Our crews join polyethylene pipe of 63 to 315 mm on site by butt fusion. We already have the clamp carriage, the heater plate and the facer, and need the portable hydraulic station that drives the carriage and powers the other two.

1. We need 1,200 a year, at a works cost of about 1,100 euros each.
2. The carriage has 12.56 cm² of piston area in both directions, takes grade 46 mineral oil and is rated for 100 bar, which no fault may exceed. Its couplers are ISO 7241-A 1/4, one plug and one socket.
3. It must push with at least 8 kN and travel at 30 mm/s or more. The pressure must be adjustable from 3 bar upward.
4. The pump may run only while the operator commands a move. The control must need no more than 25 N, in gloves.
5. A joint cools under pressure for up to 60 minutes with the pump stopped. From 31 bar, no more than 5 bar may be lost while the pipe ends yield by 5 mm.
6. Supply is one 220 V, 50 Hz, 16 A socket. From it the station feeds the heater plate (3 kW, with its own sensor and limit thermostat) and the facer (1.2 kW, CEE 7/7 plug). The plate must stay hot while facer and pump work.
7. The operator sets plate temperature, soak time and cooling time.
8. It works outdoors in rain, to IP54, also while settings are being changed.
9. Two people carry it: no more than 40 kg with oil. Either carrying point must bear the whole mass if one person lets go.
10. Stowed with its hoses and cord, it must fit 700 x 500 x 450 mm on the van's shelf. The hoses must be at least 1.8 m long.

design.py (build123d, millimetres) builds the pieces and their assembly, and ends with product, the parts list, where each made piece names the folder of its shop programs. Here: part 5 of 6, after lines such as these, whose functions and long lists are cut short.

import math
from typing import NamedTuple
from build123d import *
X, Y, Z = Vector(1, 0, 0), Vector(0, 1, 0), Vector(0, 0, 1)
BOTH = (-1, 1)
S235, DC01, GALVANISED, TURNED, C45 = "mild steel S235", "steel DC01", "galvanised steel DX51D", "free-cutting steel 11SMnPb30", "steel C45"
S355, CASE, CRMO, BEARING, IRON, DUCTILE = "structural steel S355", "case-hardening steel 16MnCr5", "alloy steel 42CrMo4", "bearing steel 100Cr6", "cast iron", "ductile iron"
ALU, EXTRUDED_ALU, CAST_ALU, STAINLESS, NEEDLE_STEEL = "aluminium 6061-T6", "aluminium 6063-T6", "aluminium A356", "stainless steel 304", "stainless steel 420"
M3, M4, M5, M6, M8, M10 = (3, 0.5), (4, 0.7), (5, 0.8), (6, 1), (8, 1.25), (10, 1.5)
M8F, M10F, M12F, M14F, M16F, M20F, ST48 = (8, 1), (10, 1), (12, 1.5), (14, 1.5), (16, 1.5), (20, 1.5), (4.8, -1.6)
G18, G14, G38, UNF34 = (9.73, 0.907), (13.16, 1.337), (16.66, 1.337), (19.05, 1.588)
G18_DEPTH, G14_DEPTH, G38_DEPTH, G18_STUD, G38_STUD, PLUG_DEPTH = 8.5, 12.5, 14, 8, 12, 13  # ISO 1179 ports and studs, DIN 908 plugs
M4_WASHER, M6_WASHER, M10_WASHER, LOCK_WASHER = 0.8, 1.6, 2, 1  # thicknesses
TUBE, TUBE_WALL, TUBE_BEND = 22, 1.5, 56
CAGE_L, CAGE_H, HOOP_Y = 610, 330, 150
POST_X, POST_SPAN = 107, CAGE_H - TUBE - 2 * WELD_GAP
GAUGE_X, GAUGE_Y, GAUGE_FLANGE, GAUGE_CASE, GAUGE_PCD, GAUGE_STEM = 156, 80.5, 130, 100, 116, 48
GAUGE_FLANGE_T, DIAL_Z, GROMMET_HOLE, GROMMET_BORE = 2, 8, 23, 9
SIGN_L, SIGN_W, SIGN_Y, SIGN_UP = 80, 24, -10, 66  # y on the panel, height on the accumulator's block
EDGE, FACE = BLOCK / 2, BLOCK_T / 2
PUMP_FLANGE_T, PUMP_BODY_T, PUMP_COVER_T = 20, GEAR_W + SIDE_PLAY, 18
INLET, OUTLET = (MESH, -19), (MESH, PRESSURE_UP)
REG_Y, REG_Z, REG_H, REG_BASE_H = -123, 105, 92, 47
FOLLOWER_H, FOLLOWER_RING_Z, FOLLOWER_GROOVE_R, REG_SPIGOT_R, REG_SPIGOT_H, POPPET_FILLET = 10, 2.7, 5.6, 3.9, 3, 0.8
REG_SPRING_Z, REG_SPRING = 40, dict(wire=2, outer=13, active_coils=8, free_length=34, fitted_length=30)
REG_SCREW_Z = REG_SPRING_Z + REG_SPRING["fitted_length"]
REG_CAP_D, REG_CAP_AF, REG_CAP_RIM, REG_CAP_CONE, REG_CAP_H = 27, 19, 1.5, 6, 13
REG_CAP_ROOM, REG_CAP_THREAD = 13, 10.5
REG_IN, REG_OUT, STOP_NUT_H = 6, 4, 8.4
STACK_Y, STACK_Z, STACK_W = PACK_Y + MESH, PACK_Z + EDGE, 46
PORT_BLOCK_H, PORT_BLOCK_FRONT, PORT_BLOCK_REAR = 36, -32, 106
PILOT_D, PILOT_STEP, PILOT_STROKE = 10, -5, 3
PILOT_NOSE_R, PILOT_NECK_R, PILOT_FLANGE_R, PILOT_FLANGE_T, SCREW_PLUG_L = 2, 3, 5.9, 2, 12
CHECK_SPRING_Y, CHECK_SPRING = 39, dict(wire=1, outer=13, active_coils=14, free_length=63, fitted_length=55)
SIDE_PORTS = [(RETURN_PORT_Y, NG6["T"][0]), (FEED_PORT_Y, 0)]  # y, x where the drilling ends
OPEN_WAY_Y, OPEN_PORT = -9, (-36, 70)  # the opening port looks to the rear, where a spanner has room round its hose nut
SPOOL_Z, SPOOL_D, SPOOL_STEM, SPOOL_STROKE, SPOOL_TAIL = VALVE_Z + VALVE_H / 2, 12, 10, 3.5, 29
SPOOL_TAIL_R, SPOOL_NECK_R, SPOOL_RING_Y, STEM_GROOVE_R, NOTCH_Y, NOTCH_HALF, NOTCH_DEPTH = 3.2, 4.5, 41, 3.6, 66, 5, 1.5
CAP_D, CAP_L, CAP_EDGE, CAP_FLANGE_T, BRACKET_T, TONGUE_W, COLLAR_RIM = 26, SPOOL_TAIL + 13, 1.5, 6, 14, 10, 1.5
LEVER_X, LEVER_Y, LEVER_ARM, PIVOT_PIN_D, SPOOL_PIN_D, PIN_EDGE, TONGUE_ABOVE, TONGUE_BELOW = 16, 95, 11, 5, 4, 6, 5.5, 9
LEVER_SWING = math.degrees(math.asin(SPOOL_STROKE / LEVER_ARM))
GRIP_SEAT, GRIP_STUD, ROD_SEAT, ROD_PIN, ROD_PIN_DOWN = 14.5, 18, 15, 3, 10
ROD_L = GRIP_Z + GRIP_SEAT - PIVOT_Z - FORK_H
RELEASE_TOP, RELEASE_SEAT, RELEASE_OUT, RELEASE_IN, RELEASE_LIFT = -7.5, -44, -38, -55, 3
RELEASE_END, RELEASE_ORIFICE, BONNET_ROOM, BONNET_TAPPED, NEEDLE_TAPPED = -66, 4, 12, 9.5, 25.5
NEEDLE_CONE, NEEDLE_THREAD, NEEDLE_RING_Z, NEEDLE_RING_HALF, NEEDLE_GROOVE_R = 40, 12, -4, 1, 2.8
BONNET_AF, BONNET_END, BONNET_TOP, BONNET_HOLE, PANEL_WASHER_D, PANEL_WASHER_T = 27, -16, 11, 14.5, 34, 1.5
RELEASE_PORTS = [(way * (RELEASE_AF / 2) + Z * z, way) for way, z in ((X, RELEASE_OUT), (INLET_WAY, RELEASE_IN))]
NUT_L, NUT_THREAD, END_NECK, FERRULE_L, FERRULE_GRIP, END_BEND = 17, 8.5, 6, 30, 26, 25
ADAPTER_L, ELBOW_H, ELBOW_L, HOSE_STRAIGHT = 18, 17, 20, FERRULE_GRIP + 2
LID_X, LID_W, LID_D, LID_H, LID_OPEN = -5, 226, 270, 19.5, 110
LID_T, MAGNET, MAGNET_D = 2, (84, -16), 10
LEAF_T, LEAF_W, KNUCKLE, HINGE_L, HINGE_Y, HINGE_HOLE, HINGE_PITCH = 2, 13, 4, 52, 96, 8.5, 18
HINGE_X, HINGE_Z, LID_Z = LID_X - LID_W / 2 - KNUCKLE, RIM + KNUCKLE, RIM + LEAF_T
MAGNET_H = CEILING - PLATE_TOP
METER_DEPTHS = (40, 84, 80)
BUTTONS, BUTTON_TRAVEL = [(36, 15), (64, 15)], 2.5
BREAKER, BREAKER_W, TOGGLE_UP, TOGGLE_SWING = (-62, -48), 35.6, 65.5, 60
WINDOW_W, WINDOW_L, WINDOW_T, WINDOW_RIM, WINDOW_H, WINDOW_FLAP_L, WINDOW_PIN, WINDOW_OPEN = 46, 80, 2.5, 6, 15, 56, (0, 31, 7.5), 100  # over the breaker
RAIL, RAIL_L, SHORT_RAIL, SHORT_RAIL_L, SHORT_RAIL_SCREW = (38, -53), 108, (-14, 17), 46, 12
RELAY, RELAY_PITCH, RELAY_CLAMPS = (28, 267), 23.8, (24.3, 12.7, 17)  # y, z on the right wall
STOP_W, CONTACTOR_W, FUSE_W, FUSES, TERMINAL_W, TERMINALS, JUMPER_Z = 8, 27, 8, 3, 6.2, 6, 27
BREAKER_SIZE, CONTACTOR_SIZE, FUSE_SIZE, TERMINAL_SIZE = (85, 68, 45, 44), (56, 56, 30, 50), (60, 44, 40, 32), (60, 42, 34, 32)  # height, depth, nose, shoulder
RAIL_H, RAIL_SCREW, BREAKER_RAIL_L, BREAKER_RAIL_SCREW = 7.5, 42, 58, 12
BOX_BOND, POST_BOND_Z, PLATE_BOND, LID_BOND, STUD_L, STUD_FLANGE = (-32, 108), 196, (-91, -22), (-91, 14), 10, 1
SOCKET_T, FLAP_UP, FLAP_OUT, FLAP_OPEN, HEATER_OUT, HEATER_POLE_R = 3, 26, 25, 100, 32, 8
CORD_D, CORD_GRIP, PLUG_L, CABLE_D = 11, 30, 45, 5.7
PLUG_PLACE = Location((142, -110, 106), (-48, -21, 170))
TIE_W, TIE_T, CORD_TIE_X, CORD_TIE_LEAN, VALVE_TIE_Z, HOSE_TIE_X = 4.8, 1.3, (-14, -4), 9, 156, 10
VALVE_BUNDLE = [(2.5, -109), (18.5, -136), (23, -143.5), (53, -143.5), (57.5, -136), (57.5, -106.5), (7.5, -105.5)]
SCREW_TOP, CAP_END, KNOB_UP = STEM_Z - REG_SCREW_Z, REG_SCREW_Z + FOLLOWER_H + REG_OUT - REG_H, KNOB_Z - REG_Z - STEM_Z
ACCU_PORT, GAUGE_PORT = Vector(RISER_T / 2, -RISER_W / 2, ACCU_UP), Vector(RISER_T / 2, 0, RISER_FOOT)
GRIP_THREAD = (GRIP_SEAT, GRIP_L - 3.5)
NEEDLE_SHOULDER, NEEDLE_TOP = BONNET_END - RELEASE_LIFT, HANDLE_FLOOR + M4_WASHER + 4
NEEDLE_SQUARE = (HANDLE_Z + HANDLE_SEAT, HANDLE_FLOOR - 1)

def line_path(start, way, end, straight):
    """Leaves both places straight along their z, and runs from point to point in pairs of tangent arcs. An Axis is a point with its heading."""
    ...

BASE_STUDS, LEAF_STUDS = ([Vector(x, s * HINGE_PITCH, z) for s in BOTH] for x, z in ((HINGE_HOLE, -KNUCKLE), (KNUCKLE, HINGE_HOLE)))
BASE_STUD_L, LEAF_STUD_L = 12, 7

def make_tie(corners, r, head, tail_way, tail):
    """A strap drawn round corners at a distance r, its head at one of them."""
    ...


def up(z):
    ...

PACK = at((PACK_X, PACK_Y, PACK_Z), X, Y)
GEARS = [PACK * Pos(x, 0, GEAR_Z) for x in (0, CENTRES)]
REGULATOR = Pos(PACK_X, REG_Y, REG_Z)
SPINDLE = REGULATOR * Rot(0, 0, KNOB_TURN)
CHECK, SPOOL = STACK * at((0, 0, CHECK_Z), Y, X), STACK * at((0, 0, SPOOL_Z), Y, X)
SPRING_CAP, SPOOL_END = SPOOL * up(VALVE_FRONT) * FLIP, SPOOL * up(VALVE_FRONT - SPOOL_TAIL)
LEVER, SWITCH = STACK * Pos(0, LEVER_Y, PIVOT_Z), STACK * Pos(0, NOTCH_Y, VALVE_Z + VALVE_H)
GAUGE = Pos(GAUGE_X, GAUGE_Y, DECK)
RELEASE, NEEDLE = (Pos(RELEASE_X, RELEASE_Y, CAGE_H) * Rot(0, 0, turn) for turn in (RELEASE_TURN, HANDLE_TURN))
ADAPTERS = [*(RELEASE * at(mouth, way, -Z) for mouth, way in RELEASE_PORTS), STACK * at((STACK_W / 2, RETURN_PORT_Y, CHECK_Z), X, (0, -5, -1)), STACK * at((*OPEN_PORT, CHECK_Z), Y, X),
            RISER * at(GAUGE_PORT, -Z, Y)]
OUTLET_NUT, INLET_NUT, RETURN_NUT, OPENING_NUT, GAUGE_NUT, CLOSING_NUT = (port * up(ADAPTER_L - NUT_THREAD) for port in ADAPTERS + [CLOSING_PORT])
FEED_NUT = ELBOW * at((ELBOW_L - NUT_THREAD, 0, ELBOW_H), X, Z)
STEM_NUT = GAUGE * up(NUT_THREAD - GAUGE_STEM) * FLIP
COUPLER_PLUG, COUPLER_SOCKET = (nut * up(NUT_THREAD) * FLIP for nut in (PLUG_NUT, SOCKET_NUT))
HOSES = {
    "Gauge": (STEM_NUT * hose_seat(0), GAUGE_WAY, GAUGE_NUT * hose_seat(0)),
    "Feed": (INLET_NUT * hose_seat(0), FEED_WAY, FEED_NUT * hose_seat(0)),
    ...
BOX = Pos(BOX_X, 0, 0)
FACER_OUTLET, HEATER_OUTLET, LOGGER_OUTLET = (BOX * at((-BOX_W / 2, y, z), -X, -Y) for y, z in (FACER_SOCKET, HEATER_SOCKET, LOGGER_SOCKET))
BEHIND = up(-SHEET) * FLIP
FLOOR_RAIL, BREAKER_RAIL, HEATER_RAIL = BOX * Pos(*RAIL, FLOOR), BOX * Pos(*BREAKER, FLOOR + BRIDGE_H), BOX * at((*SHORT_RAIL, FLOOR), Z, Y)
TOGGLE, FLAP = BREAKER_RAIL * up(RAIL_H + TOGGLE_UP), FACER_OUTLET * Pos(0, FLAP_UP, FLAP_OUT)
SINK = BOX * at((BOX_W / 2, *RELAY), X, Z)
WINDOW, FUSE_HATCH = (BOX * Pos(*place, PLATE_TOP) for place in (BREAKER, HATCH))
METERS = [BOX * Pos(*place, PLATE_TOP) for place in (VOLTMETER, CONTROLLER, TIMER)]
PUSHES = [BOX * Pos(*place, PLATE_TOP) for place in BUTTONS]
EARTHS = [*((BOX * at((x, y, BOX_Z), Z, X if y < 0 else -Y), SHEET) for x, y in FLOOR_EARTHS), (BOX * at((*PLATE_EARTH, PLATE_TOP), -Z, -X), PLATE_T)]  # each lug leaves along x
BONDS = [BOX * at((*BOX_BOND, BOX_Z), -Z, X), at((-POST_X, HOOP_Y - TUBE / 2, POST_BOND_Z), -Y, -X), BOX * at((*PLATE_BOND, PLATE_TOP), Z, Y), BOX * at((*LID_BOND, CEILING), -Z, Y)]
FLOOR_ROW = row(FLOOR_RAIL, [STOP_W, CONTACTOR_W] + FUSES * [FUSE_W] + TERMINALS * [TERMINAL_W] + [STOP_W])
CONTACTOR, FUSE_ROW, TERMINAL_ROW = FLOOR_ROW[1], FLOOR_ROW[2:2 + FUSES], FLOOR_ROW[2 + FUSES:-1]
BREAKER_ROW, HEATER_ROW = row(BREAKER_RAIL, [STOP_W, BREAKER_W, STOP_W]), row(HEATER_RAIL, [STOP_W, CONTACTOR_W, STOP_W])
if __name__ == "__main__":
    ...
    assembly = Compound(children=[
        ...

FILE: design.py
        Pos(0, 0, VALVE_TIE_Z) * make_tie(VALVE_BUNDLE, 1, 0, 185, 5),  # Regulator tie-1
    ])

    def each(name, last, first=1):
        return [f"{name}-{k}" for k in range(first, last + 1)]

    def one(*names):
        return [f"{name}-1" for name in names]

    def xyz(place, *point):
        return [round(v, 3) for v in (place * Pos(*(point or (0, 0, 0)))).position]

    def thread(male, size, start, end):
        """Between two heights on the piece's Z, or between two points."""
        ends = [list(p) if isinstance(p, tuple) else [0, 0, p] for p in (start, end)]
        return {"male": male, "d": size[0], "pitch": size[1], "from": ends[0], "to": ends[1]}

    def port(size, mouth, way, depth):
        return thread(False, size, tuple(mouth), tuple(Vector(mouth) + way * depth))

    def made(material, finish, *names, threads=()):
        return {name: {"folder": name.lower().replace(" ", "_"), "material": material, "finish": finish, **({"threads": list(threads)} if threads else {})} for name in names}

    def standard(size, *names, finish="zinc steel"):
        return {name: {"bought": size, "finish": finish} for name in names}

    def ring(size, *names):
        return {name: {"bought": f"ORING {size}", "material": "NBR", "finish": "black rubber"} for name in names}

    def unit(bought, material, finish, grams, *threads, **more):
        return {"bought": bought, "material": material, "finish": finish, "grams": grams, **({"threads": list(threads)} if threads else {}), **more}

    def hose(name, kind):
        length = 5 * round(line_path(*HOSES[name], HOSE_STRAIGHT).length / 5)
        return unit(f"{kind}, {length} mm", "NBR rubber with wire braid", "#262626 rubber", round(0.2 * length), flexible=True)

    def put(copies, way=None, travel=40, **more):
        return {"put": [copies] if isinstance(copies, str) else copies, **({"from": [round(v, 4) for v in way], "travel": travel} if way is not None else {}), **more}

    def out(place):
        return Plane(place).z_dir

    def group(name, *steps):
        return {"group": name, "steps": list(steps)}

    def joint(name, kind, place, axis, span=None, **more):
        return {"name": name, "type": kind, "on": "frame", "moves": name, "at": xyz(place), "axis": list(axis), **({"range": list(span)} if span else {}), **more}

    def stop(name, value, *between):
        return {"joint": name, "at": value, "between": list(between)}

    def flanks(across, middle):
        """The tolerances of both faces of a slot or tongue."""
        return [{"at": xyz(Pos(Vector(middle) + across * (s / 2))), "place": 0.02, "ra": 1.6} for s in BOTH]

    def inside(x, y, z):
        """A point of the box."""
        return xyz(BOX, x, y, z)

    def end(copy, by, point, way, across=X, **more):
        return {"on": copy, "by": by, "at": point, "out": [round(v, 4) for v in way], "row": [round(v, 4) for v in across], **more}

    def clamps(copy, place, side, size, pitch, x=0):
        """The row of clamps on the front (-1) or the rear (1) of a rail device."""
        return end(copy, "ferrule", xyz(place, x, side * size[0] / 2, 0.55 * size[3]), Plane(place).y_dir * side, Plane(place).x_dir, pitch=pitch)

    def terminal_clamp(k, side):
        return clamps(f"Terminal-{k}", TERMINAL_ROW[k - 1], side, TERMINAL_SIZE, TERMINAL_W)

    def fuse_clamp(name, side):
        return clamps(f"{name} fuse-1", FUSE_ROW[("Facer", "Control", "Pump").index(name)], side, FUSE_SIZE, FUSE_W)

    def contactor_clamps(side, x=0):
        return clamps("Contactor-1", CONTACTOR, side, CONTACTOR_SIZE, CONTACTOR_W / 3, x)

    def heater_clamps(side, x=0):
        return clamps("Contactor-2", HEATER_ROW[1], side, CONTACTOR_SIZE, CONTACTOR_W / 3, x)

    def relay_clamps(level, side=0):
        """The load's clamps are below (-1), the control's above (1); side picks the front (-1) or the rear (1) one."""
        x, y, z = RELAY_CLAMPS
        return end("Solid state relay-1", "ferrule", xyz(SINK * BEHIND, level * x, side * y, z), -X, Y, pitch=2 * y)

    def heater_poles(**poles):
        """Each at its angle on the socket's back, or in the middle."""
        pins = {name: xyz(HEATER_OUTLET * Rot(0, 0, angle or 0), HEATER_POLE_R * (angle is not None), 0, -16) for name, angle in poles.items()}
        return end("Heater socket-1", "ferrule", [round(sum(v) / len(v), 3) for v in zip(*pins.values())], X, Y, pins=pins)

    def inline(by, point, way, mates, **more):
        """One half of a plug pair."""
        return {"by": by, "at": inside(*point), "out": list(way), "row": list(Z), "mates": mates, **more}

    def lug(copy, place, seat):
        return end(copy, "ring M5", xyz(place, 0, 0, seat + LOCK_WASHER), Plane(place).x_dir, out(place))

    def earth(k):
        return lug(f"Earth stud-{k}", *EARTHS[k - 1])

    def bond_lug(k):
        return lug(f"Bond stud-{k}", BONDS[k - 1], STUD_FLANGE)

    def bond(k):
        """The steps that fit a bond's stud, washer and nut."""
        return [put(f"Bond {name}-{k}", out(BONDS[k - 1])) for name in ("stud", "washer", "nut")]

    def meter(k, copy, x, y, z, way):
        """z: above the instrument's back."""
        return end(copy, "ferrule", xyz(METERS[k], x, y, z - METER_DEPTHS[k]), way, pitch=4)

    def breakout(x, y, z, along):
        return {"at": inside(x, y, z), "along": list(along)}

    def run(*via, **more):
        """Ends and holds by name, free lengths, and the points of the box along which the fitter bends the wires."""
        return {"via": [inside(*step) if isinstance(step, tuple) else step for step in via], "dressed": True, **more}

    RED, GREY, BLACK, BLACKENED, ZINC = "#e8201a paint", "#cfd1c9 paint", "#141414 paint", "blackened steel", "zinc steel"
    YELLOW_ZINC = "#d9cfae zinc"
    MOTOR_UNIT = "single-phase motor 220 V 750 W 1400 rpm, with start and run capacitors, fan and thermal cut-out"  # it starts against the set pressure
    GAUGE_UNIT = "pressure gauge 100 mm, 0 to 10 MPa, liquid filled, front flange, back entry M14x1.5"
    SWITCH_UNIT = "sealed limit switch with M12 roller plunger, make contact 250 V 5 A, double insulated, with moulded-in cable, IP67"
    BREAKER_UNIT = "residual current circuit breaker 2-pole C16 30 mA 230 V"
    BUTTON_UNIT = "stainless push button for a 19 mm hole, momentary, 250 V 5 A, with panel seal, IP65"
    WINDOW_UNIT = "hinged clear window for two rail modules, with spring flap and flange gasket, IP65"
    HINGE_UNIT = f"cabinet stop hinge {HINGE_L} with four M3 studs, stops at {LID_OPEN} degrees"
    FACER_UNIT = "panel socket CEE 7/3 250 V 16 A with spring flap and flange gasket, IP54"
    LOGGER_UNIT = "round signal socket 16 mm, 4 pins, 125 V 5 A, with panel seal, IP54"
    CORD_UNIT = "heavy rubber mains cord H07RN-F 3 x 2.5 mm2, oil and weather resistant, 2.7 m, with moulded angle plug CEE 7/7, 250 V 16 A"
    BUZZER_UNIT = "panel buzzer 22 mm 230 V 2 W, red, with panel seal, IP54"
    GLAND_UNITS = "black nylon cable gland M20x1.5 for cable 7 to 13 mm, with locknut, IP68", "black nylon cable gland M12x1.5 with locknut, IP68"
    SWIVEL, HOSE_STUD = thread(False, M14F, 0, NUT_THREAD), thread(True, M14F, ADAPTER_L, 6)
    POWER_PAIR, SIGNAL_PAIR = ("Mini-Fit 2x3", (-4, 110, 316)), ("Micro-Fit 2x3", (82, -60, 324))
    SIGNALS = (("PT1", "white"), ("PT2", "grey"), ("SSR+", "red"), ("SSR-", "black"), ("LOG1", "orange"), ("LOG2", "violet"))
    SWING, GALLERY = round(LEVER_SWING, 2), xyz(PACK, *OUTLET, FACE)

    product = {
        "name": "Hydraulic station of a 63-315 mm butt fusion pipe welder",
        "yearly": 1200,
        "pieces": {
            **made(S235, RED, "Hoop", "Cross tube", "Pack channel", "Channel plate", "Post", "Loop strap", "Hose loop"),
            **made(S355, RED, "Cord hook"),
            **made(DC01, GREY, "Valve panel", "Box panel", "Box", "Lid", "Instrument plate"),
            **made(S235, GREY, "Box collar"),
            **made(GALVANISED, ZINC, "Breaker bridge", "Switch plate"),
            **made("PET", "#e4e2e6 plastic", "Label"),
            **made("PC V0", "clear", "Fuse cover"),
            **made("foam", "black rubber", "Box gasket", "Plate gasket", "Hatch gasket"),  # oil-proof closed-cell foam
            **made(ALU, "#2a2a2a paint", "Centre block", "Block foot"),
            **made(ALU, "aluminium", "Pump body", "Spring cap"),
            **made(ALU, "grey anodised aluminium", "Lever bracket"),
            **made(EXTRUDED_ALU, "black anodised aluminium", "Heat sink"),
            **made(IRON, "cast iron", "Pump flange"),
            **made(IRON, "cast iron", "Pump cover", threads=[port(G14, (*INLET, PUMP_COVER_T), -Z, G14_DEPTH)]),
            **made(ALU, "aluminium", "Port block", threads=[port(G38, (0, PORT_BLOCK_REAR, PORT_BLOCK_H / 2), -Y, G38_DEPTH),
                                                            port(G18, (*OPEN_PORT, PORT_BLOCK_H / 2), -Y, G18_DEPTH),
                                                            *[port(G18, (STACK_W / 2, y, PORT_BLOCK_H / 2), -X, G18_DEPTH) for y, _ in SIDE_PORTS]]),
            **made(ALU, "aluminium", "Accumulator block", threads=[port(G38, ACCU_PORT, Y, G38_DEPTH), port(G18, GAUGE_PORT, Z, G18_DEPTH)]),
            **made(DC01, BLACK, "Tank shell"),
            **made(S235, BLACK, "Tank flange", "Filler neck", "Drain boss"),
            **made(S235, "steel", "Return tube"),
            **made(CASE, "steel", "Pump gear", "Drive shaft", "Idler shaft"),
            **made(CASE, "chrome", "Spool"),
            **made(BEARING, "steel", "Regulator poppet", "Check poppet"),
            **made(CRMO, "steel", "Regulator seat", "Check seat", "Pilot piston"),
            **made(C45, BLACKENED, "Coupling"),
            **made(CRMO, BLACKENED, "Coupling disc"),
            **made("spring steel", "steel", "Regulator spring", "Check spring", "Centring spring"),
            **made(IRON, "#2a2a2a paint", "Valve body"),
            **made(DUCTILE, "#444444 paint", "Regulator body", threads=[thread(False, M20F, REG_H, REG_H - REG_CAP_THREAD)]),
            **made(TURNED, BLACKENED, "Regulator cap", threads=[thread(True, M20F, 0, CAP_END), thread(False, M10F, REG_CAP_H, CAP_END)]),
            **made(TURNED, BLACKENED, "Regulator screw", threads=[thread(True, M10F, SCREW_TOP, FOLLOWER_H)]),
            **made(TURNED, BLACKENED, "Stem sleeve"),
            **made(TURNED, "chrome", "Regulator stem"),
            **made(TURNED, "steel", "Spring collar"),
            **made(C45, ZINC, "Lever fork"),
            **made(C45, "chrome", "Lever rod", threads=[thread(True, M8, ROD_L, ROD_L + GRIP_STUD)]),
            **made(TURNED, ZINC, "Release body", threads=[thread(False, M20F, RELEASE_TOP, RELEASE_TOP - BONNET_TAPPED),
                                                          thread(False, M10F, RELEASE_TOP - BONNET_ROOM, RELEASE_TOP - NEEDLE_TAPPED),
                                                          *[port(G18, mouth, -way, G18_DEPTH) for mouth, way in RELEASE_PORTS]]),
            **made(TURNED, ZINC, "Release bonnet", threads=[thread(True, M20F, RELEASE_TOP, BONNET_END), thread(True, M14F, BONNET_TOP, 2)]),
            **made(NEEDLE_STEEL, "stainless steel", "Release needle", threads=[thread(True, M10F, NEEDLE_SHOULDER, NEEDLE_SHOULDER - NEEDLE_THREAD), thread(True, M4, NEEDLE_TOP, NEEDLE_SQUARE[1] + 1)]),
            **made(STAINLESS, "stainless steel", "Panel washer"),
            **made(CAST_ALU, "aluminium", "Cross handle"),
            **made("PA6-GF30", "#262222 plastic", "Regulator knob"),
            **made("TPU", "#ff6a1e plastic", "Knob cap"),
            **made("bakelite", "#ee2424 plastic", "Lever grip", threads=[thread(False, M8, *GRIP_THREAD)]),

            # Every screw in a tapped hole of the power pack, those of gauge, relay and magnet, the dome nut and the lever's grip take medium thread lock.
            **standard("ISO4762 M10x35", "Foot screw"),
            **standard("ISO7089 M10", "Foot washer"),
            **standard("ISO4762 M6x20", "Motor screw", finish=BLACKENED),
            **standard("ISO4762 M6x16", "Tank screw", finish=BLACKENED),
            **standard("ISO7089 M6", "Motor washer", "Tank washer"),
            **standard("ISO4026 M4x6", "Coupling screw", finish=BLACKENED),
            **standard("ISO4762 M6x40", "Pump screw", finish=BLACKENED),
            **standard("ISO4762 M6x60", "Pump bolt", finish=BLACKENED),
            **standard("ISO4762 M5x35", "Accumulator screw"),
            **standard("ISO4762 M5x45", "Regulator bolt", finish=BLACKENED),
            **standard("ISO4762 M5x90", "Valve bolt", finish=BLACKENED),
            **standard("ISO4762 M4x8", "Spool screw", "Switch plate screw", "Gauge screw"),
            **standard("ISO4762 M4x12", "Cap screw"),
            **standard("ISO4762 M4x20", "Bracket screw"),
            **standard("ISO7045 M4x6", "Magnet screw"),
            **standard("ISO7045 M4x8", "Collar screw", "Plate screw", "Rail screw", "Floor screw"),
            **standard("ISO7045 M4x10", "Relay screw"),
            **standard("ISO7045 M4x12", "Hatch screw"),
            **standard("NYLON M4", "Plate washer", "Hatch washer", finish="white plastic"),  # they seal under the heads
            **standard("ISO7045 M3x10", "Socket screw", "Window screw"),
            **standard("ISO10511 M3", "Lid nut", "Hinge nut", "Socket nut", "Window nut"),
            **standard("ISO10511 M4", "Rail nut", "Floor nut"),
            **standard("ISO7040 M5", "Knob nut"),
            **standard("CLINCH M4", "Gauge nut", "Hatch nut"),
            **standard("STUD M5x10", "Earth stud"),
            **standard("ISO4032 M5", "Earth nut", "Bond nut"),
            **standard("ISO4032 M10x1", "Stop nut", finish=BLACKENED),
            **standard("DIN1587 M4", "Dome nut"),
            **standard("ISO4035 M14x1.5", "Panel nut"),
            **standard("ISO7089 M4", "Spool washer", "Handle washer", "Gauge washer"),
            **standard("ISO2338 4x20", "Pump dowel", finish="steel"),
            **ring("114x3", "Tank O-ring"),
            **ring("33.5x1.8", "Pump O-ring", "End O-ring"),
            **ring("16.4x2.2", "Cartridge O-ring"),
            **ring("11x1.8", "Follower O-ring"),
            **ring("9.5x1.8", "Nose O-ring"),
            **ring("9x1.8", "Outlet O-ring", "Regulator O-ring", "Block O-ring", "Valve O-ring", "Accumulator O-ring"),
            **ring("7x1.8", "Spool O-ring"),
            **ring("5.5x1.5", "Needle O-ring"),

            "Motor housing": unit(MOTOR_UNIT, "aluminium", BLACK, 7400),
            "Motor cowl": unit(MOTOR_UNIT, "steel", BLACK, 330),
            "Motor terminal box": unit(MOTOR_UNIT, "ABS V0", "#e6e4dc plastic", 90),
            "Motor terminal cover": unit(MOTOR_UNIT, "ABS V0", "#e6e4dc plastic", 260),
            "Motor rating plate": unit(MOTOR_UNIT, "aluminium", "aluminium", 3),
            "Motor shaft": unit(MOTOR_UNIT, "steel", "steel", 480),
            "Safety valve": unit("relief cartridge valve size 08, 3/4-16 UNF, set to 90 bar", "steel", ZINC, 110, thread(True, UNF34, -3, -13)),
            "Accumulator": unit("diaphragm accumulator 0.16 L, 210 bar, nitrile, nitrogen at 10 bar, G3/8 stud with seal", "steel", BLACK, 800, thread(True, G38, 0, -G38_STUD)),
            "Dipstick cap": unit("breather cap M16x1.5 with dipstick", "PA6", "black plastic", 8, thread(True, M16F, 0, -10)),
            "Filler seal": unit("flat nitrile washer 16 x 22 x 1.5", "rubber NBR", "black rubber", 0.4),
            "Suction strainer": unit("suction elbow G1/4 with 90 micron strainer", "PA6", "white plastic", 14, thread(True, G14, 0, -10)),
            "Screw plug": unit("screw plug DIN908 M14x1.5, steel, hexagon socket 6", S235, BLACKENED, 18.3, thread(True, M14F, -2.25, -SCREW_PLUG_L)),
            "Taper plug": unit("taper screw plug DIN906 M8x1, steel, hexagon socket 4", S235, BLACKENED, 2.5, thread(True, M8F, 0, -8)),
            "Plug seal": unit("bonded seal M14, 14.7 x 22 x 1.5, nitrile, 400 bar", ZINC, BLACKENED, 1.8),
            "Bonnet seal": unit("bonded seal M20, 20.7 x 28 x 1.5, nitrile, 400 bar", ZINC, ZINC, 2.5),
            "Body O-ring": unit("O-ring 54.5 x 1.8, NBR 70", "rubber NBR", "black rubber", 0.6),
            "Pump bush": unit("wrapped composite bush 10 x 12 x 12", "steel, bronze and PTFE", "bronze", 3.1),
            "Shaft seal": unit("rotary shaft seal 10 x 22 x 7, type A, nbr", "NBR", "black rubber", 4.6),
            "Stem wiper": unit("snap-in rod wiper 10 x 14 x 2.6 / 4, NBR 90", "rubber NBR", "black rubber", 0.3),
            "Gear key": unit("parallel key DIN6885 A 3 x 3 x 8, steel C45", "steel C45", "steel", 0.5),
            "Stem pin": unit("grooved pin ISO 8740 3 x 10", "steel", "steel", 0.5),
            "Rod pin": unit("grooved pin ISO 8740 3 x 14", "steel", "steel", 0.8),
            "Spool pin": unit("hardened dowel pin 4 m6 x 24, stainless steel C1, ISO 8734", NEEDLE_STEEL, "stainless steel", 2.3),
            "Pivot pin": unit("hardened dowel pin 5 m6 x 30, stainless steel C1, ISO 8734", NEEDLE_STEEL, "stainless steel", 4.6),
            "Panel screw": unit("truss head tapping screw ST4.8 x 13, cross recess", "steel", "nickel", 2.4, thread(True, ST48, 0, -13)),
            **dict.fromkeys(("Earth washer", "Bond washer"), unit("serrated lock washer DIN 6798 A 5.3", "steel", ZINC, 0.3)),
            "Collar washer": unit("serrated lock washer DIN 6798 A 4.3", "steel", ZINC, 0.15),
            **dict.fromkeys(("Collar shim", "Plate shim", "Hatch shim"), unit("shim ring 4 x 8 x 1, steel, DIN 988", "steel", "steel", 0.3)),
            "Hinge shim": unit("shim ring 3 x 6 x 1, steel, DIN 988", "steel", "steel", 0.17),
            "Cable clip": unit("self-adhesive cable clip 10 x 20 for 3 mm wire, nylon", "pa66", "white plastic", 0.3),
            "Warning sign": unit(f"self-adhesive laminated polyester sign {SIGN_L} x {SIGN_W}, printed: under pressure with mains off, open release valve before parting any line", "PET", "#f5c400 plastic", 0.8),
            "Bond stud": unit("weld stud M5 x 10, ISO 13918 PT, steel 4.8, copper plated", S235, "copper plated steel", 1.4, thread(True, M5, 2, STUD_L)),
            "Stem grommet": unit(f"thick-walled rubber grommet for a {GROMMET_HOLE} hole, bore {GROMMET_BORE}", "rubber NBR", "black rubber", 3.5),
            "Gauge case": unit(GAUGE_UNIT, "stainless steel 304", "chrome", 540, thread(True, M14F, -GAUGE_STEM, 12 - GAUGE_STEM)),
            "Gauge dial": unit(GAUGE_UNIT, "aluminium", "white paint", 14),
            "Gauge pointer": unit(GAUGE_UNIT, "aluminium", "black paint", 0.5),
            "Gauge window": unit(GAUGE_UNIT, "glass", "clear", 50),
            "Gauge seal": unit(GAUGE_UNIT, "rubber NBR", "#1f8fc4 rubber", 6),

            "Adapter": unit("straight adapter G1/8 to M14x1.5, with seal", "steel", YELLOW_ZINC, 26, thread(True, G18, 0, -G18_STUD), HOSE_STUD),
            "Closing adapter": unit("straight adapter G3/8 to M14x1.5, with seal", "steel", YELLOW_ZINC, 50, thread(True, G38, 0, -G38_STUD), HOSE_STUD),
            "Elbow": unit("adjustable elbow G1/8 to M14x1.5, with seal", "steel", YELLOW_ZINC, 48, thread(True, G18, 0, -G18_STUD), thread(True, M14F, (ELBOW_L, 0, ELBOW_H), (8, 0, ELBOW_H))),
            "Straight hose end": unit("crimp hose fitting DN6, straight, M14x1.5 swivel nut", "steel", YELLOW_ZINC, 58, SWIVEL),
            "Half bent hose end": unit("crimp hose fitting DN6, 45 degrees, M14x1.5 swivel nut", "steel", YELLOW_ZINC, 68, SWIVEL),
            "Bent hose end": unit("crimp hose fitting DN6, 90 degrees, M14x1.5 swivel nut", "steel", YELLOW_ZINC, 75, SWIVEL),
            **{f"{name} hose": hose(name, "compact hydraulic hose DN6 1SC, 225 bar, bend radius 40") for name in ("Gauge", "Feed", "Closing", "Opening")},
            "Return hose": hose("Return", "pilot hose DN6, 120 bar, bend radius 25"),
            "Coupler plug": unit("quick coupler plug ISO 7241-A 1/4, M14x1.5 stud", "steel", YELLOW_ZINC, 48, thread(True, M14F, 0, 11)),
            "Coupler socket": unit("quick coupler socket ISO 7241-A 1/4, M14x1.5 stud", "steel", YELLOW_ZINC, 115, thread(True, M14F, 0, 11)),
            "Dust cap": unit("dust cap with tether for ISO 7241-A 1/4 plug", "rubber", "red plastic", 13),
            "Dust plug": unit("dust plug with tether for ISO 7241-A 1/4 socket", "rubber", "red plastic", 9),
            **{name: unit(f"cable tie 4.8 x {length}, nylon, 220 N", "pa66", "white plastic", round(0.00725 * length, 2), flexible=True)
               for name, length in (("Hose tie", 300), ("Short cord tie", 200), ("Long cord tie", 250), ("Regulator tie", 200))},

            "Hinge base": unit(HINGE_UNIT, "zinc", "black paint", 20, *[thread(True, M3, tuple(root), tuple(root - Z * BASE_STUD_L)) for root in BASE_STUDS]),
            "Hinge leaf": unit(HINGE_UNIT, "zinc", "black paint", 21, *[thread(True, M3, tuple(root), tuple(root + X * LEAF_STUD_L)) for root in LEAF_STUDS]),
            "Lid magnet": unit(f"deep pot magnet {MAGNET_D} x {MAGNET_H:g} with M4 thread, holds 5 N", "steel", ZINC, 10, thread(False, M4, 0, 7)),
            "Motor switch": unit(SWITCH_UNIT, "PBT-GF30 V0", "black plastic", 65, thread(True, (12, 1), -3.5, 2)),
            "Switch nut": unit(SWITCH_UNIT, "brass", "nickel", 1.5, thread(False, (12, 1), 0, 3)),
            "Switch plunger": unit(SWITCH_UNIT, "stainless steel 304", "steel", 8),
            "Voltmeter": unit("panel voltmeter 48 x 48, 300 V AC, with panel gasket, front IP65", "ABS V0", "black plastic", 70),
            "Temperature controller": unit("panel temperature controller 48 x 48, 12 V output for SSR, alarm contact 250 V 3 A, with panel gasket, front IP65", "ABS V0", "black plastic", 117),
            "Timer": unit("panel timer 48 x 48, two times, 230 V, live alarm output 3 A, volt-free logger contact, with panel gasket, front IP65", "ABS V0", "black plastic", 120),
            "Meter clamp": unit("clip frame for a 48 x 48 panel instrument", "ABS V0", "grey plastic", 4),
            "Button body": unit(BUTTON_UNIT, "stainless steel 304", "stainless steel", 21.6, thread(True, (19, 1), 0, -16)),
            "Button cap": unit(BUTTON_UNIT, "stainless steel 304", "stainless steel", 3.6),
            "Button nut": unit(BUTTON_UNIT, "nickel brass", "nickel", 4.2, thread(False, (19, 1), 0, 3)),
            "Breaker": unit(BREAKER_UNIT, "PA6-GF30 V0", "light grey plastic", 190),
            "Breaker toggle": unit(BREAKER_UNIT, "PA6-GF30 V0", "blue plastic", 4),
            "Breaker window": unit(WINDOW_UNIT, "PC V0", "light grey plastic", 9),
            "Window flap": unit(WINDOW_UNIT, "PC V0", "clear", 8),
            "Contactor": unit("mini contactor 2-pole 20 A AC-1, 6 A AC-3, 27 wide, coil 230 V AC", "PA6-GF30 V0", "light grey plastic", 132),
            **{f"{name} fuse": unit(f"rail fuse terminal with 5 x 20 slow ceramic fuse {amps} A 250 V", "PA6-GF30 V0", "black plastic", 14) for name, amps in (("Facer", 8), ("Control", 2), ("Pump", 8))},
            "Terminal": unit("feed-through terminal for 35 mm rail, 4 mm2, 32 A", "PA6-GF30 V0", "light grey plastic", 8.7),
            "Jumper": unit("clip-in terminal jumper, 3 poles, 32 A", "copper", "red plastic", 3),
            "End stop": unit("clip-on end stop for 35 mm rail", "PA6-GF30 V0", "light grey plastic", 7),
            "Floor rail": unit(f"top-hat rail 35 x 7.5, {RAIL_L} long", "steel", ZINC, 38),
            "Breaker rail": unit(f"top-hat rail 35 x 7.5, {BREAKER_RAIL_L} long", "steel", ZINC, 20),
            "Heater rail": unit(f"top-hat rail 35 x 7.5, {SHORT_RAIL_L} long", "steel", ZINC, 16),
            "Solid state relay": unit("solid state relay 40 A, 24 to 380 V AC, control 3 to 32 V DC", "aluminium", "white plastic", 103),
            "Facer socket": unit(FACER_UNIT, "PA6-GF30 V0", "black plastic", 55),
            "Socket flap": unit(FACER_UNIT, "PA6-GF30 V0", "black plastic", 8),
            "Heater socket": unit("flanged round panel socket, 7 poles, 250 V 25 A, with flange gasket, IP54", "zinc", "nickel", 75),
            "Logger socket": unit(LOGGER_UNIT, "zinc", "nickel", 11.8, thread(True, (16, 1), 0, 11.5)),
            "Logger nut": unit(LOGGER_UNIT, "brass", "nickel", 1.4, thread(False, (16, 1), 0, 2)),
            "Buzzer": unit(BUZZER_UNIT, "PC V0", "#a81420 plastic", 18, thread(True, (22, 1), 0, -14)),
            "Buzzer nut": unit(BUZZER_UNIT, "PA6", "black plastic", 2, thread(False, (22, 1), 0, 6)),
            "Mains gland": unit(GLAND_UNITS[0], "pa6", "black plastic", 12.8, thread(True, M20F, 0, -7)),
            "Mains gland nut": unit(GLAND_UNITS[0], "pa6", "black plastic", 2, thread(False, M20F, 0, 5)),
            "Gland": unit(GLAND_UNITS[1], "pa6", "black plastic", 3.6, thread(True, M12F, 0, -7)),
            "Gland nut": unit(GLAND_UNITS[1], "pa6", "black plastic", 0.8, thread(False, M12F, 0, 5)),
            "Mains cord": unit(CORD_UNIT, "rubber CR", "#262626 rubber", 420, flexible=True),
            "Mains plug": unit(CORD_UNIT, "PVC", "#262626 plastic", 45),
        },
        "bodies": {
            "frame": ["Hoop-1"],
            "pump": one("Motor shaft", "Coupling", "Coupling screw", "Coupling disc", "Drive shaft", "Gear key", "Pump gear"),
            "idler": ["Idler shaft-1", "Gear key-2", "Pump gear-2"],
            "regulator": one("Regulator screw", "Follower O-ring", "Stop nut", "Stem sleeve", "Regulator stem", "Regulator knob", "Knob nut", "Knob cap") + each("Stem pin", 2),
            "regulator poppet": one("Regulator poppet"),
            "check poppet": one("Check poppet"),
            "pilot piston": one("Pilot piston"),
            "lever": one("Lever fork", "Pivot pin", "Spool pin", "Lever rod", "Rod pin", "Lever grip"),
            "spool": one("Spool", "Spool washer", "Spool screw", "Spool O-ring"),
            "rear collar": ["Spring collar-1"],
            "front collar": ["Spring collar-2"],
            "motor switch": one("Switch plunger"),
            "release": one("Release needle", "Needle O-ring", "Cross handle", "Handle washer", "Dome nut"),
            "pointer": one("Gauge pointer"),
            "lid": one("Lid") + each("Hinge leaf", 2) + each("Lid nut", 4) + ["Bond stud-4", "Bond washer-4", "Bond nut-4", "Cable clip-2"],
            "main switch": one("Breaker toggle"),
            "soak button": ["Button cap-1"],
            "cooling button": ["Button cap-2"],
            "socket flap": one("Socket flap"),
            "window flap": one("Window flap"),
        },
        "joins": [
            # The cage is MIG welded; its beads are left off
            *[[a, b, "weld"] for a in each("Cross tube", 4) + one("Pack channel", "Channel plate") for b in each("Hoop", 2)],
            ["Channel plate-1", "Pack channel-1", "weld"],  # stitches of 25 at a pitch of 50, on each edge in turn, so that the channel stays straight
            *[[f"{a}-{k}", b.format(k), "weld"] for k in (1, 2) for a, b in (("Post", "Hoop-2"), ("Loop strap", "Post-{}"), ("Loop strap", "Hose loop-1"), ("Cord hook", "Hoop-1"))],
            *[[a, "Tank shell-1", "weld"] for a in one("Tank flange", "Filler neck", "Drain boss")],
            ["Box collar-1", "Box-1", "weld"],  # a TIG seal run without filler, which stays clear of the panel
            *[[a, "Pump flange-1", "press"] for a in each("Pump bush", 2) + each("Pump dowel", 2) + one("Shaft seal")],
            *[[a, "Pump cover-1", "press"] for a in each("Pump bush", 4, 3)],
            *[[a, "Centre block-1", "glue"] for a in each("Return tube", 2)],  # retaining compound
            *[one(a, b) + ["press"] for a, b in (
                ("Regulator seat", "Regulator body"), ("Check seat", "Port block"),
                ("Knob cap", "Regulator knob"), ("Pivot pin", "Lever fork"), ("Spool pin", "Lever fork"), ("Rod pin", "Lever fork"), ("Rod pin", "Lever rod"))],
            *[one(a, b) + ["press"] for a, b in (("Dust cap", "Coupler plug"), ("Dust plug", "Coupler socket"))],  # soft covers that a hand pushes on and pulls off
            *[[a, b, "press"] for a, b in zip(each("Earth stud", 6), 5 * one("Box") + one("Instrument plate"))],  # self-clinching
            *[[pin, b, "press"] for pin, shaft in zip(each("Stem pin", 2), one("Regulator screw", "Regulator stem")) for b in (shaft, "Stem sleeve-1")],
            *[[a, "Instrument plate-1", "press"] for a in each("Hatch nut", 4)],  # self-clinching
            *[[a, "Valve panel-1", "press"] for a in each("Gauge nut", 3)],  # self-clinching
            *[[a, b, "weld"] for a, b in zip(each("Bond stud", 4), one("Box", "Post", "Instrument plate", "Lid"))],  # stud welds
            *[[a, b, "glue"] for a, b in zip(one("Label", "Plate gasket", "Hatch gasket") + each("Cable clip", 2), one("Valve panel", "Box collar", "Instrument plate", "Instrument plate", "Lid"))],  # self-adhesive
            *[[a, b, "glue"] for a, b in zip(each("Warning sign", 2), one("Label", "Accumulator block"))],  # self-adhesive
            *[[end, f"{hose} hose-1", "crimp"] for end, hose in zip(
                each("Straight hose end", 7) + each("Half bent hose end", 2) + one("Bent hose end"),
                ("Gauge", "Gauge", "Feed", "Feed", "Opening", "Opening", "Closing", "Return", "Closing", "Return"))],
            *[[a, b, "clamp"] for a, b in zip(each("Meter clamp", 3), one("Voltmeter", "Temperature controller", "Timer"))],
            *[[a, b, "clamp"] for a, b in zip(each("End stop", 6), 2 * one("Floor rail") + 2 * one("Breaker rail") + 2 * one("Heater rail"))],
            ["Jumper-1", "Terminal-2", "clamp"],
            ["Jumper-2", "Terminal-5", "clamp"],
            ["Regulator tie-1", "Regulator body-1", "tie"],
            *[[a, "Mains cord-1", "tie"] for a in one("Short cord tie", "Long cord tie", "Regulator tie")],
            *[["Hose tie-1", a, "tie"] for a in one("Opening hose", "Closing hose")],
        ],

        "joints": [
            joint("pump", "hinge", GEARS[0], -X),
            joint("idler", "hinge", GEARS[1], -X),
            joint("regulator", "screw", REGULATOR * up(REG_H), -Z, (-360 * REG_OUT, 360 * REG_IN), pitch=M10F[1]),
            joint("regulator poppet", "slide", REGULATOR * up(REG_SPRING_Z), Z, (0, 1), holds_by="load"),
            joint("check poppet", "slide", CHECK * up(CHECK_SPRING_Y), Y, (0, PILOT_STROKE - 1), holds_by="load"),
            joint("pilot piston", "slide", CHECK, Y, (0, PILOT_STROKE), holds_by="load", after={"check poppet": PILOT_STROKE - 1}),
            joint("lever", "hinge", LEVER, -X, (-SWING, SWING)),
            joint("spool", "slide", SPOOL, Y, (-SPOOL_STROKE, SPOOL_STROKE)),
            joint("rear collar", "slide", SPRING_CAP, Y, (-SPOOL_STROKE, 0)),
            joint("front collar", "slide", SPOOL_END, Y, (0, SPOOL_STROKE)),
            joint("motor switch", "slide", SWITCH, Z, (0, NOTCH_DEPTH)),
            joint("release", "screw", RELEASE * up(BONNET_END), Z, (0, 360 * RELEASE_LIFT), pitch=M10F[1]),
            joint("pointer", "hinge", GAUGE * up(DIAL_Z), -Z, (0, 270), holds_by="load"),
            joint("lid", "hinge", BOX * Pos(HINGE_X, 0, HINGE_Z), -Y, (0, LID_OPEN), holds_by="hand"),  # the magnet holds it shut, its weight holds it open
            joint("main switch", "hinge", TOGGLE, -X, (0, TOGGLE_SWING), holds_by=one("Breaker toggle", "Breaker")),
            joint("soak button", "slide", PUSHES[0], -Z, (0, BUTTON_TRAVEL)),
            joint("cooling button", "slide", PUSHES[1], -Z, (0, BUTTON_TRAVEL)),
            joint("socket flap", "hinge", FLAP, Y, (0, FLAP_OPEN), holds_by="hand"),  # the socket's own spring shuts it
            joint("window flap", "hinge", WINDOW * Pos(WINDOW_PIN), -X, (0, WINDOW_OPEN), holds_by="hand", after={"lid": LID_OPEN}),  # likewise
        ],
        "stops": [
            stop("regulator", 360 * REG_IN, "Stop nut-1", "Regulator cap-1"),
            stop("regulator", -360 * REG_OUT, "Regulator screw-1", "Regulator cap-1"),
            stop("release", 0, "Release needle-1", "Release body-1"),
            stop("release", 360 * RELEASE_LIFT, "Release needle-1", "Release bonnet-1"),
            stop("front collar", SPOOL_STROKE, "Spring collar-2", "Spring collar-1"),
            stop("rear collar", -SPOOL_STROKE, "Spring collar-1", "Spring collar-2"),
            stop("regulator poppet", 0, "Regulator poppet-1", "Regulator seat-1"),
            stop("check poppet", 0, "Check poppet-1", "Check seat-1"),
            stop("pilot piston", 0, "Pilot piston-1", "Screw plug-3"),
            stop("pilot piston", PILOT_STROKE, "Pilot piston-1", "Port block-1"),
            stop("lid", 0, "Lid-1", "Lid magnet-1"),
            stop("lid", LID_OPEN, "Hinge leaf-1", "Hinge base-1"),
        ],
        "loops": [{"between": ["spool", "lever"], "type": "slot", "at": xyz(LEVER, 0, 0, LEVER_ARM), "axis": list(X), "along": list(Z)}],
        "couples": [{"follows": "idler", "drive": "pump", "ratio": -1, "between": ["Pump gear-2", "Pump gear-1"]}],
        "followers": [
            {"joint": "rear collar", "between": ["Spring collar-1", "Spool-1"], "toward": 1},
            {"joint": "front collar", "between": ["Spring collar-2", "Spool washer-1"], "toward": -1},
            {"joint": "motor switch", "between": ["Switch plunger-1", "Spool-1"], "toward": -1},
        ],
        "springs": [
            {"copy": "Regulator spring-1", "from": ["regulator poppet", xyz(REGULATOR, 0, 0, REG_SPRING_Z)], "to": ["regulator", xyz(REGULATOR, 0, 0, REG_SCREW_Z)]},
            {"copy": "Check spring-1", "from": ["check poppet", xyz(CHECK, 0, 0, CHECK_SPRING_Y)], "to": ["frame", xyz(CHECK, 0, 0, CHECK_SPRING_Y + CHECK_SPRING["fitted_length"])]},
            {"copy": "Centring spring-1", "from": ["front collar", xyz(SPOOL_END, 0, 0, COLLAR_RIM)], "to": ["rear collar", xyz(SPRING_CAP, 0, 0, COLLAR_RIM)]},
        ],
        # 750 W at 1,400 rpm, straight onto the pump: 3.4 L/min less leakage, and 3.4 N m plus friction at the safety valve's 90 bar.
        # The regulator's spring gives 7.8 bar a turn. With the pump's flow through it, and behind the holding valve, that is 2 to 79 bar: 9.9 kN on the carriage's 12.56 cm2.
        # With the motor stopped, the accumulator follows the melt: at 31 bar it holds 105 cm3 of oil, and the pressure falls by 0.7 bar for each mm of the carriage.
        "drives": [{"joint": "pump", "by": one("Motor housing", "Motor shaft"), "rated": 5.1, "peak": 10, "speed": 8400, "brake": False}],
        # The station carries no work: it hands its oil to the carriage at the couplers.
        "tools": [{"on": "Coupler plug-1", "at": xyz(COUPLER_PLUG, 0, 0, 38), "payload_kg": 0}],
        "fills": [{"in": "Tank shell-1", "of": "mineral oil", "litres": 1.3}],
        # Cage, box, lid and tank are welded and coated before anything is screwed to them, and each lug goes on before its nut
        # The plug comes moulded on its cord, and each hose has both ends crimped on before it is fitted
        # Rail devices snap onto their rail; O-rings, the grommet and the dust covers' eyes are stretched into place, and the wiper is folded in
        # The drive shaft's tang passes the shaft seal under a fitting sleeve
        "order": [
            put("Hoop-1"),
            put(each("Cross tube", 4) + one("Pack channel"), Y),
            put("Channel plate-1", Y, 2 * HOOP_Y),
            put("Hoop-2", Y),
            *[put(name, path=[[0, 0, 10], [0, 40, 0]], turn={"at": [s * (POST_X - TUBE / 2), HOOP_Y, TUBE], "axis": list(Y * -s), "angle": 30}) for name, s in zip(each("Post", 2), BOTH)],
            put(each("Loop strap", 2), Y),
            put("Hose loop-1", Y),
            put(each("Cord hook", 2), Z),
            *bond(2),

            group("pump",
                  put("Pump flange-1"), put(each("Pump bush", 2) + each("Pump dowel", 2), X), put("Shaft seal-1", -X),
                  group("drive gear", put("Drive shaft-1"), put("Gear key-1", Y), put("Pump gear-1", X)), put("@drive gear", X, 70),
                  group("idler gear", put("Idler shaft-1"), put("Gear key-2", Y), put("Pump gear-2", X)), put("@idler gear", X),
                  put("Body O-ring-1", X), put("Pump body-1", X),
                  group("pump cover", put("Pump cover-1"), put(each("Pump bush", 4, 3), -X), put("Body O-ring-2", -X)), put("@pump cover", X),
                  put(each("Pump screw", 2), X, 50), put(one("Pump O-ring", "Outlet O-ring"), -X)),
            group("tank",
                  put("Tank shell-1"), put("Tank flange-1", -X), put("Filler neck-1", Z), put("Drain boss-1", -Z), put("Plug seal-2", -Z), put("Screw plug-2", -Z)),
            group("motor", put(one("Motor housing", "Motor cowl", "Motor terminal box", "Motor terminal cover", "Motor rating plate", "Motor shaft")), put("Coupling-1", X), put("Coupling screw-1", -Y, 70)),
            group("regulator",
                  put("Regulator body-1"), put("Regulator seat-1", Z, 80), put("Regulator poppet-1", Z, 80), put("Regulator spring-1", Z, 80),
                  group("adjuster", put("Regulator screw-1"), put("Follower O-ring-1", -Z), put("Regulator cap-1", Z, 60), put("Stop nut-1", Z),
                        put("Stem sleeve-1", Z), put("Regulator stem-1", Z), put(each("Stem pin", 2), -Plane(SPINDLE).x_dir)),
                  put("@adjuster", Z), put(each("Regulator O-ring", 2), Y)),
            group("port block",
                  put("Port block-1"), put("Check seat-1", Y, 100), put("Check poppet-1", Y, 100), put("Check spring-1", Y, 100), put("Closing adapter-1", Y),
                  put("Pilot piston-1", -Y, 60), put("Plug seal-3", -Y), put("Screw plug-3", -Y), put("Taper plug-2", -X),
                  put(["Adapter-3", "Elbow-1"], X), put("Adapter-4", Y, 50), put(each("Block O-ring", 2), -Z)),
            group("direction valve",
                  put("Valve body-1"), put("Taper plug-1", -X),
                  group("spool", put("Spool-1"), put("Spool O-ring-1", Y, 70), put("Spring collar-1", -Y), put("Centring spring-1", -Y), put("Spring collar-2", -Y),
                        put("Spool washer-1", -Y), put("Spool screw-1", -Y)),
                  put("@spool", -Y, 150),
                  group("spring cap", put("Spring cap-1"), put("End O-ring-1", Y)), put("@spring cap", -Y), put(each("Cap screw", 4), -Y),
                  group("lever bracket", put("Lever bracket-1"), put("Stem wiper-1", Y, 60), put("End O-ring-2", -Y)), put("@lever bracket", Y, 70), put(each("Bracket screw", 4), Y, 80),
                  put("Lever fork-1", Z), put(one("Pivot pin", "Spool pin"), -X), put("Lever rod-1", Z), put("Rod pin-1", Y),
                  put("Switch plate-1", Z), put(each("Switch plate screw", 2), Z), put("Switch nut-1", -X), put(one("Motor switch", "Switch plunger"), Z),
                  put(each("Valve O-ring", 4), -Z)),
            group("power pack",
                  put("Centre block-1"), put("Plug seal-1", Z), put("Screw plug-1", Z),
                  group("safety valve", put("Safety valve-1"), put("Cartridge O-ring-1", -Y), put("Nose O-ring-1", -Y)), put("@safety valve", Y),
                  put("@pump", X), put(each("Pump bolt", 2), X, 70), put("Suction strainer-1", X), put(each("Return tube", 2), X),
                  put("Tank O-ring-1", X, 140), put("@tank", X, 150), put(each("Tank washer", 4), X), put(each("Tank screw", 4), X), put("Filler seal-1", Z), put("Dipstick cap-1", Z, 80),
                  put("Coupling disc-1", -X, 60), put("@motor", -X, 60),
                  *[put(each(name, 3 + s, 2 + s), path=[[-21, 0, 0], [0, 50 * s, 0]]) for name in ("Motor washer", "Motor screw") for s in BOTH],
                  put("@regulator", -Y), put(each("Regulator bolt", 4), -Y, 60),
                  put("@port block", Z), put("@direction valve", Z), put(each("Valve bolt", 4), Z, 100),
                  group("accumulator", put("Accumulator block-1"), put("Accumulator-1", -Y), put("Adapter-5", -Z), put("Accumulator O-ring-1", -X), put("Warning sign-2", X)),
                  put("@accumulator", X, 60), put(each("Accumulator screw", 4), X)),
            put("Block foot-1", Z),
            put("@power pack", path=[[0, 10, 0], [0, 0, 330]]),
            put(each("Foot washer", 2), -Z), put(each("Foot screw", 2), -Z),

            group("breaker",
                  put("Breaker bridge-1"), put("Breaker rail-1", Z), put(each("Rail screw", 2), Z), put(each("Rail nut", 2), -Z, 50),
                  put("End stop-3", X, 70), put(one("Breaker", "Breaker toggle"), X, 70), put("End stop-4", X)),
            group("instrument plate",
                  put("Instrument plate-1"), put(each("Hatch nut", 4), -Z), put("Earth stud-6", Z), *bond(3), put("Cable clip-1", Z), put("Earth washer-6", -Z), put("Earth nut-6", -Z),
                  put(one("Voltmeter", "Temperature controller", "Timer"), Z, 100), put(each("Meter clamp", 3), -Z, 100),
                  *[put([f"Button body-{k}", f"Button cap-{k}"], Z) for k in (1, 2)], put(each("Button nut", 2), -Z),
                  put(one("Breaker window", "Window flap"), Z), put(each("Window screw", 4), Z), put(each("Window nut", 4), -Z), put("Lid magnet-1", Z), put("Magnet screw-1", -Z)),
            group("lid", put("Lid-1"), *bond(4), put("Cable clip-2", -Z), *[put([f"Hinge base-{k}", f"Hinge leaf-{k}"], -X) for k in (1, 2)], put(each("Lid nut", 4), path=[[10, 0, 0], [0, 0, -30]])),
            group("electrical box",
                  put("Box-1"), put(each("Earth stud", 5), -Z), put("Box collar-1", Z), *bond(1), put(each("Earth washer", 5), Z, 130), put(each("Earth nut", 5), Z, 130),
                  put("Box gasket-1", -Z, 130), put(each("Collar shim", 4) + each("Hinge shim", 4), -Z), put("Box panel-1", -Z, 130), put(each("Collar washer", 4), -Z), put(each("Collar screw", 4), -Z),
                  put(one("Facer socket", "Socket flap"), -X), put("Heater socket-1", -X), put(each("Socket screw", 8), -X), put(each("Socket nut", 8), path=[[25, 0, 0], [0, 0, 100]]),
                  put("Logger socket-1", path=[[35, 0, 0], [0, 0, 110]]), put("Logger nut-1", -X),
                  put("Buzzer-1", -Y), put("Buzzer nut-1", path=[[0, 45, 0], [0, 0, 100]]),
                  put(one("Mains gland", "Gland"), X), put(one("Mains gland nut", "Gland nut"), path=[[-40, 0, 0], [0, 0, 100]]), put("Gland-2", -Z), put("Gland nut-2", Z, 130),
                  put("Heat sink-1", X), put("Solid state relay-1", path=[[-30, 0, 0], [0, 0, 130]]), put(each("Relay screw", 2), path=[[-40, 0, 0], [0, 0, 130]]),
                  put(one("Floor rail", "Heater rail"), path=[[-5, 0, 10], [0, 0, 130]]),
                  put(each("Floor screw", 2) + each("Floor screw", 6, 5), -Z), put(each("Floor nut", 2) + each("Floor nut", 6, 5), Z, 130),
                  *[put(device, path=[[0, 50, 0], [0, 0, 130]]) for device in ("End stop-5", "Contactor-2", "End stop-6")],
                  *[put(device, path=[[round(xyz(BREAKER_RAIL)[0] - xyz(place)[0]), 0, 0], [0, 0, 130]])
                    for device, place in zip(one("End stop", "Contactor", "Facer fuse", "Control fuse", "Pump fuse") + each("Terminal", TERMINALS) + ["End stop-2"], FLOOR_ROW)][::-1],
                  put("Jumper-1", Z, 130), put("Jumper-2", Z, 130), put("@breaker", Z, 130), put(each("Floor screw", 4, 3), -Z), put(each("Floor nut", 4, 3), path=[[0, 0, 15], [36, 0, 0], [0, 0, 130]])),
            put("@electrical box", Z, 200), put(each("Panel screw", 4), Z),
            put("Mains cord-1", in_place="wound"), put("Mains plug-1", -Plane(PLUG_PLACE).x_dir, CORD_GRIP),
            put("Plate gasket-1", Z), put(each("Plate shim", 10), Z), put("@instrument plate", Z, 100), put(each("Plate washer", 10), Z), put(each("Plate screw", 10), Z),
            put("Hatch gasket-1", Z), put(each("Hatch shim", 4), Z), put("Fuse cover-1", Z), put(each("Hatch washer", 4), Z), put(each("Hatch screw", 4), Z),
            put("@lid", Z), put(each("Hinge nut", 4), path=[[0, 0, -10], [-40, 0, 0]]),

            group("release valve",
                  put("Release body-1"),
                  group("needle", put("Release needle-1"), put("Needle O-ring-1", Z, 50)), put("@needle", Z, 50),
                  put("Bonnet seal-1", Z, 60), put("Release bonnet-1", Z, 60), put("Adapter-1", out(ADAPTERS[0])), put("Adapter-2", out(ADAPTERS[1]))),
            group("valve panel",
                  put("Valve panel-1"), put(each("Gauge nut", 3), -Z), put("Label-1", Z), put("Warning sign-1", Z), put("Stem grommet-1", Z),
                  put(one("Gauge case", "Gauge dial", "Gauge pointer", "Gauge window", "Gauge seal"), Z, 60), put(each("Gauge washer", 3), Z), put(each("Gauge screw", 3), Z),
                  put("@release valve", -Z, 50), put("Panel washer-1", Z, 50), put("Panel nut-1", Z, 50), put("Cross handle-1", Z), put("Handle washer-1", Z), put("Dome nut-1", Z)),
            put("@valve panel", Z, 130), put(each("Panel screw", 8, 5), Z),
            put("Regulator knob-1", Z), put("Knob nut-1", Z), put("Knob cap-1", Z), put("Lever grip-1", Z),
            *[put(end, out(nut), 15) for end, nut in zip(each("Straight hose end", 5) + each("Half bent hose end", 2) + one("Bent hose end"),
                                                         (STEM_NUT, GAUGE_NUT, INLET_NUT, FEED_NUT, OPENING_NUT, RETURN_NUT, CLOSING_NUT, OUTLET_NUT))],
            *[put(hose, in_place="threaded") for hose in one("Gauge hose", "Feed hose", "Return hose")],

            *[put(tie, in_place="tied") for tie in one("Regulator tie", "Short cord tie", "Long cord tie")],
            put("Closing hose-1", in_place="wound"), *[put(name, out(COUPLER_SOCKET), 50) for name in ("Straight hose end-7", "Coupler socket-1", "Dust plug-1")],
            put("Opening hose-1", in_place="wound"), *[put(name, out(COUPLER_PLUG)) for name in ("Straight hose end-6", "Coupler plug-1", "Dust cap-1")],
            put("Hose tie-1", in_place="tied"),
        ],
        "show": [
            {"move": {"lid": LID_OPEN, "socket flap": FLAP_OPEN}, "seconds": 0.9},
            {"move": {"window flap": WINDOW_OPEN, "main switch": TOGGLE_SWING}, "seconds": 0.3},
            {"move": {"window flap": 0}, "seconds": 0.3},
            {"move": {"lever": SWING, "check poppet": 1, "pump": 360}, "seconds": 0.4},
            {"move": {"pump": 2160, "regulator": 1440, "regulator poppet": 0.3, "pointer": 165}, "seconds": 1.4, "steady": True},
            {"move": {"lever": 0, "check poppet": 0, "regulator poppet": 0, "soak button": BUTTON_TRAVEL}, "seconds": 0.4},
            {"move": {"soak button": 0, "cooling button": BUTTON_TRAVEL}, "seconds": 0.3},
            {"move": {"release": 720, "pointer": 0, "cooling button": 0}, "seconds": 0.9},
            {"move": {"lever": -SWING, "check poppet": PILOT_STROKE - 1, "pilot piston": PILOT_STROKE, "pump": 2880}, "seconds": 0.6},
            {"move": {"lever": 0, "check poppet": 0, "pilot piston": 0, "release": 0, "window flap": WINDOW_OPEN, "main switch": 0}, "seconds": 0.5},
            {"move": {"window flap": 0}, "seconds": 0.2},
            {"move": {"lid": 0, "socket flap": 0, "regulator": 0}, "seconds": 0.7},
        ],
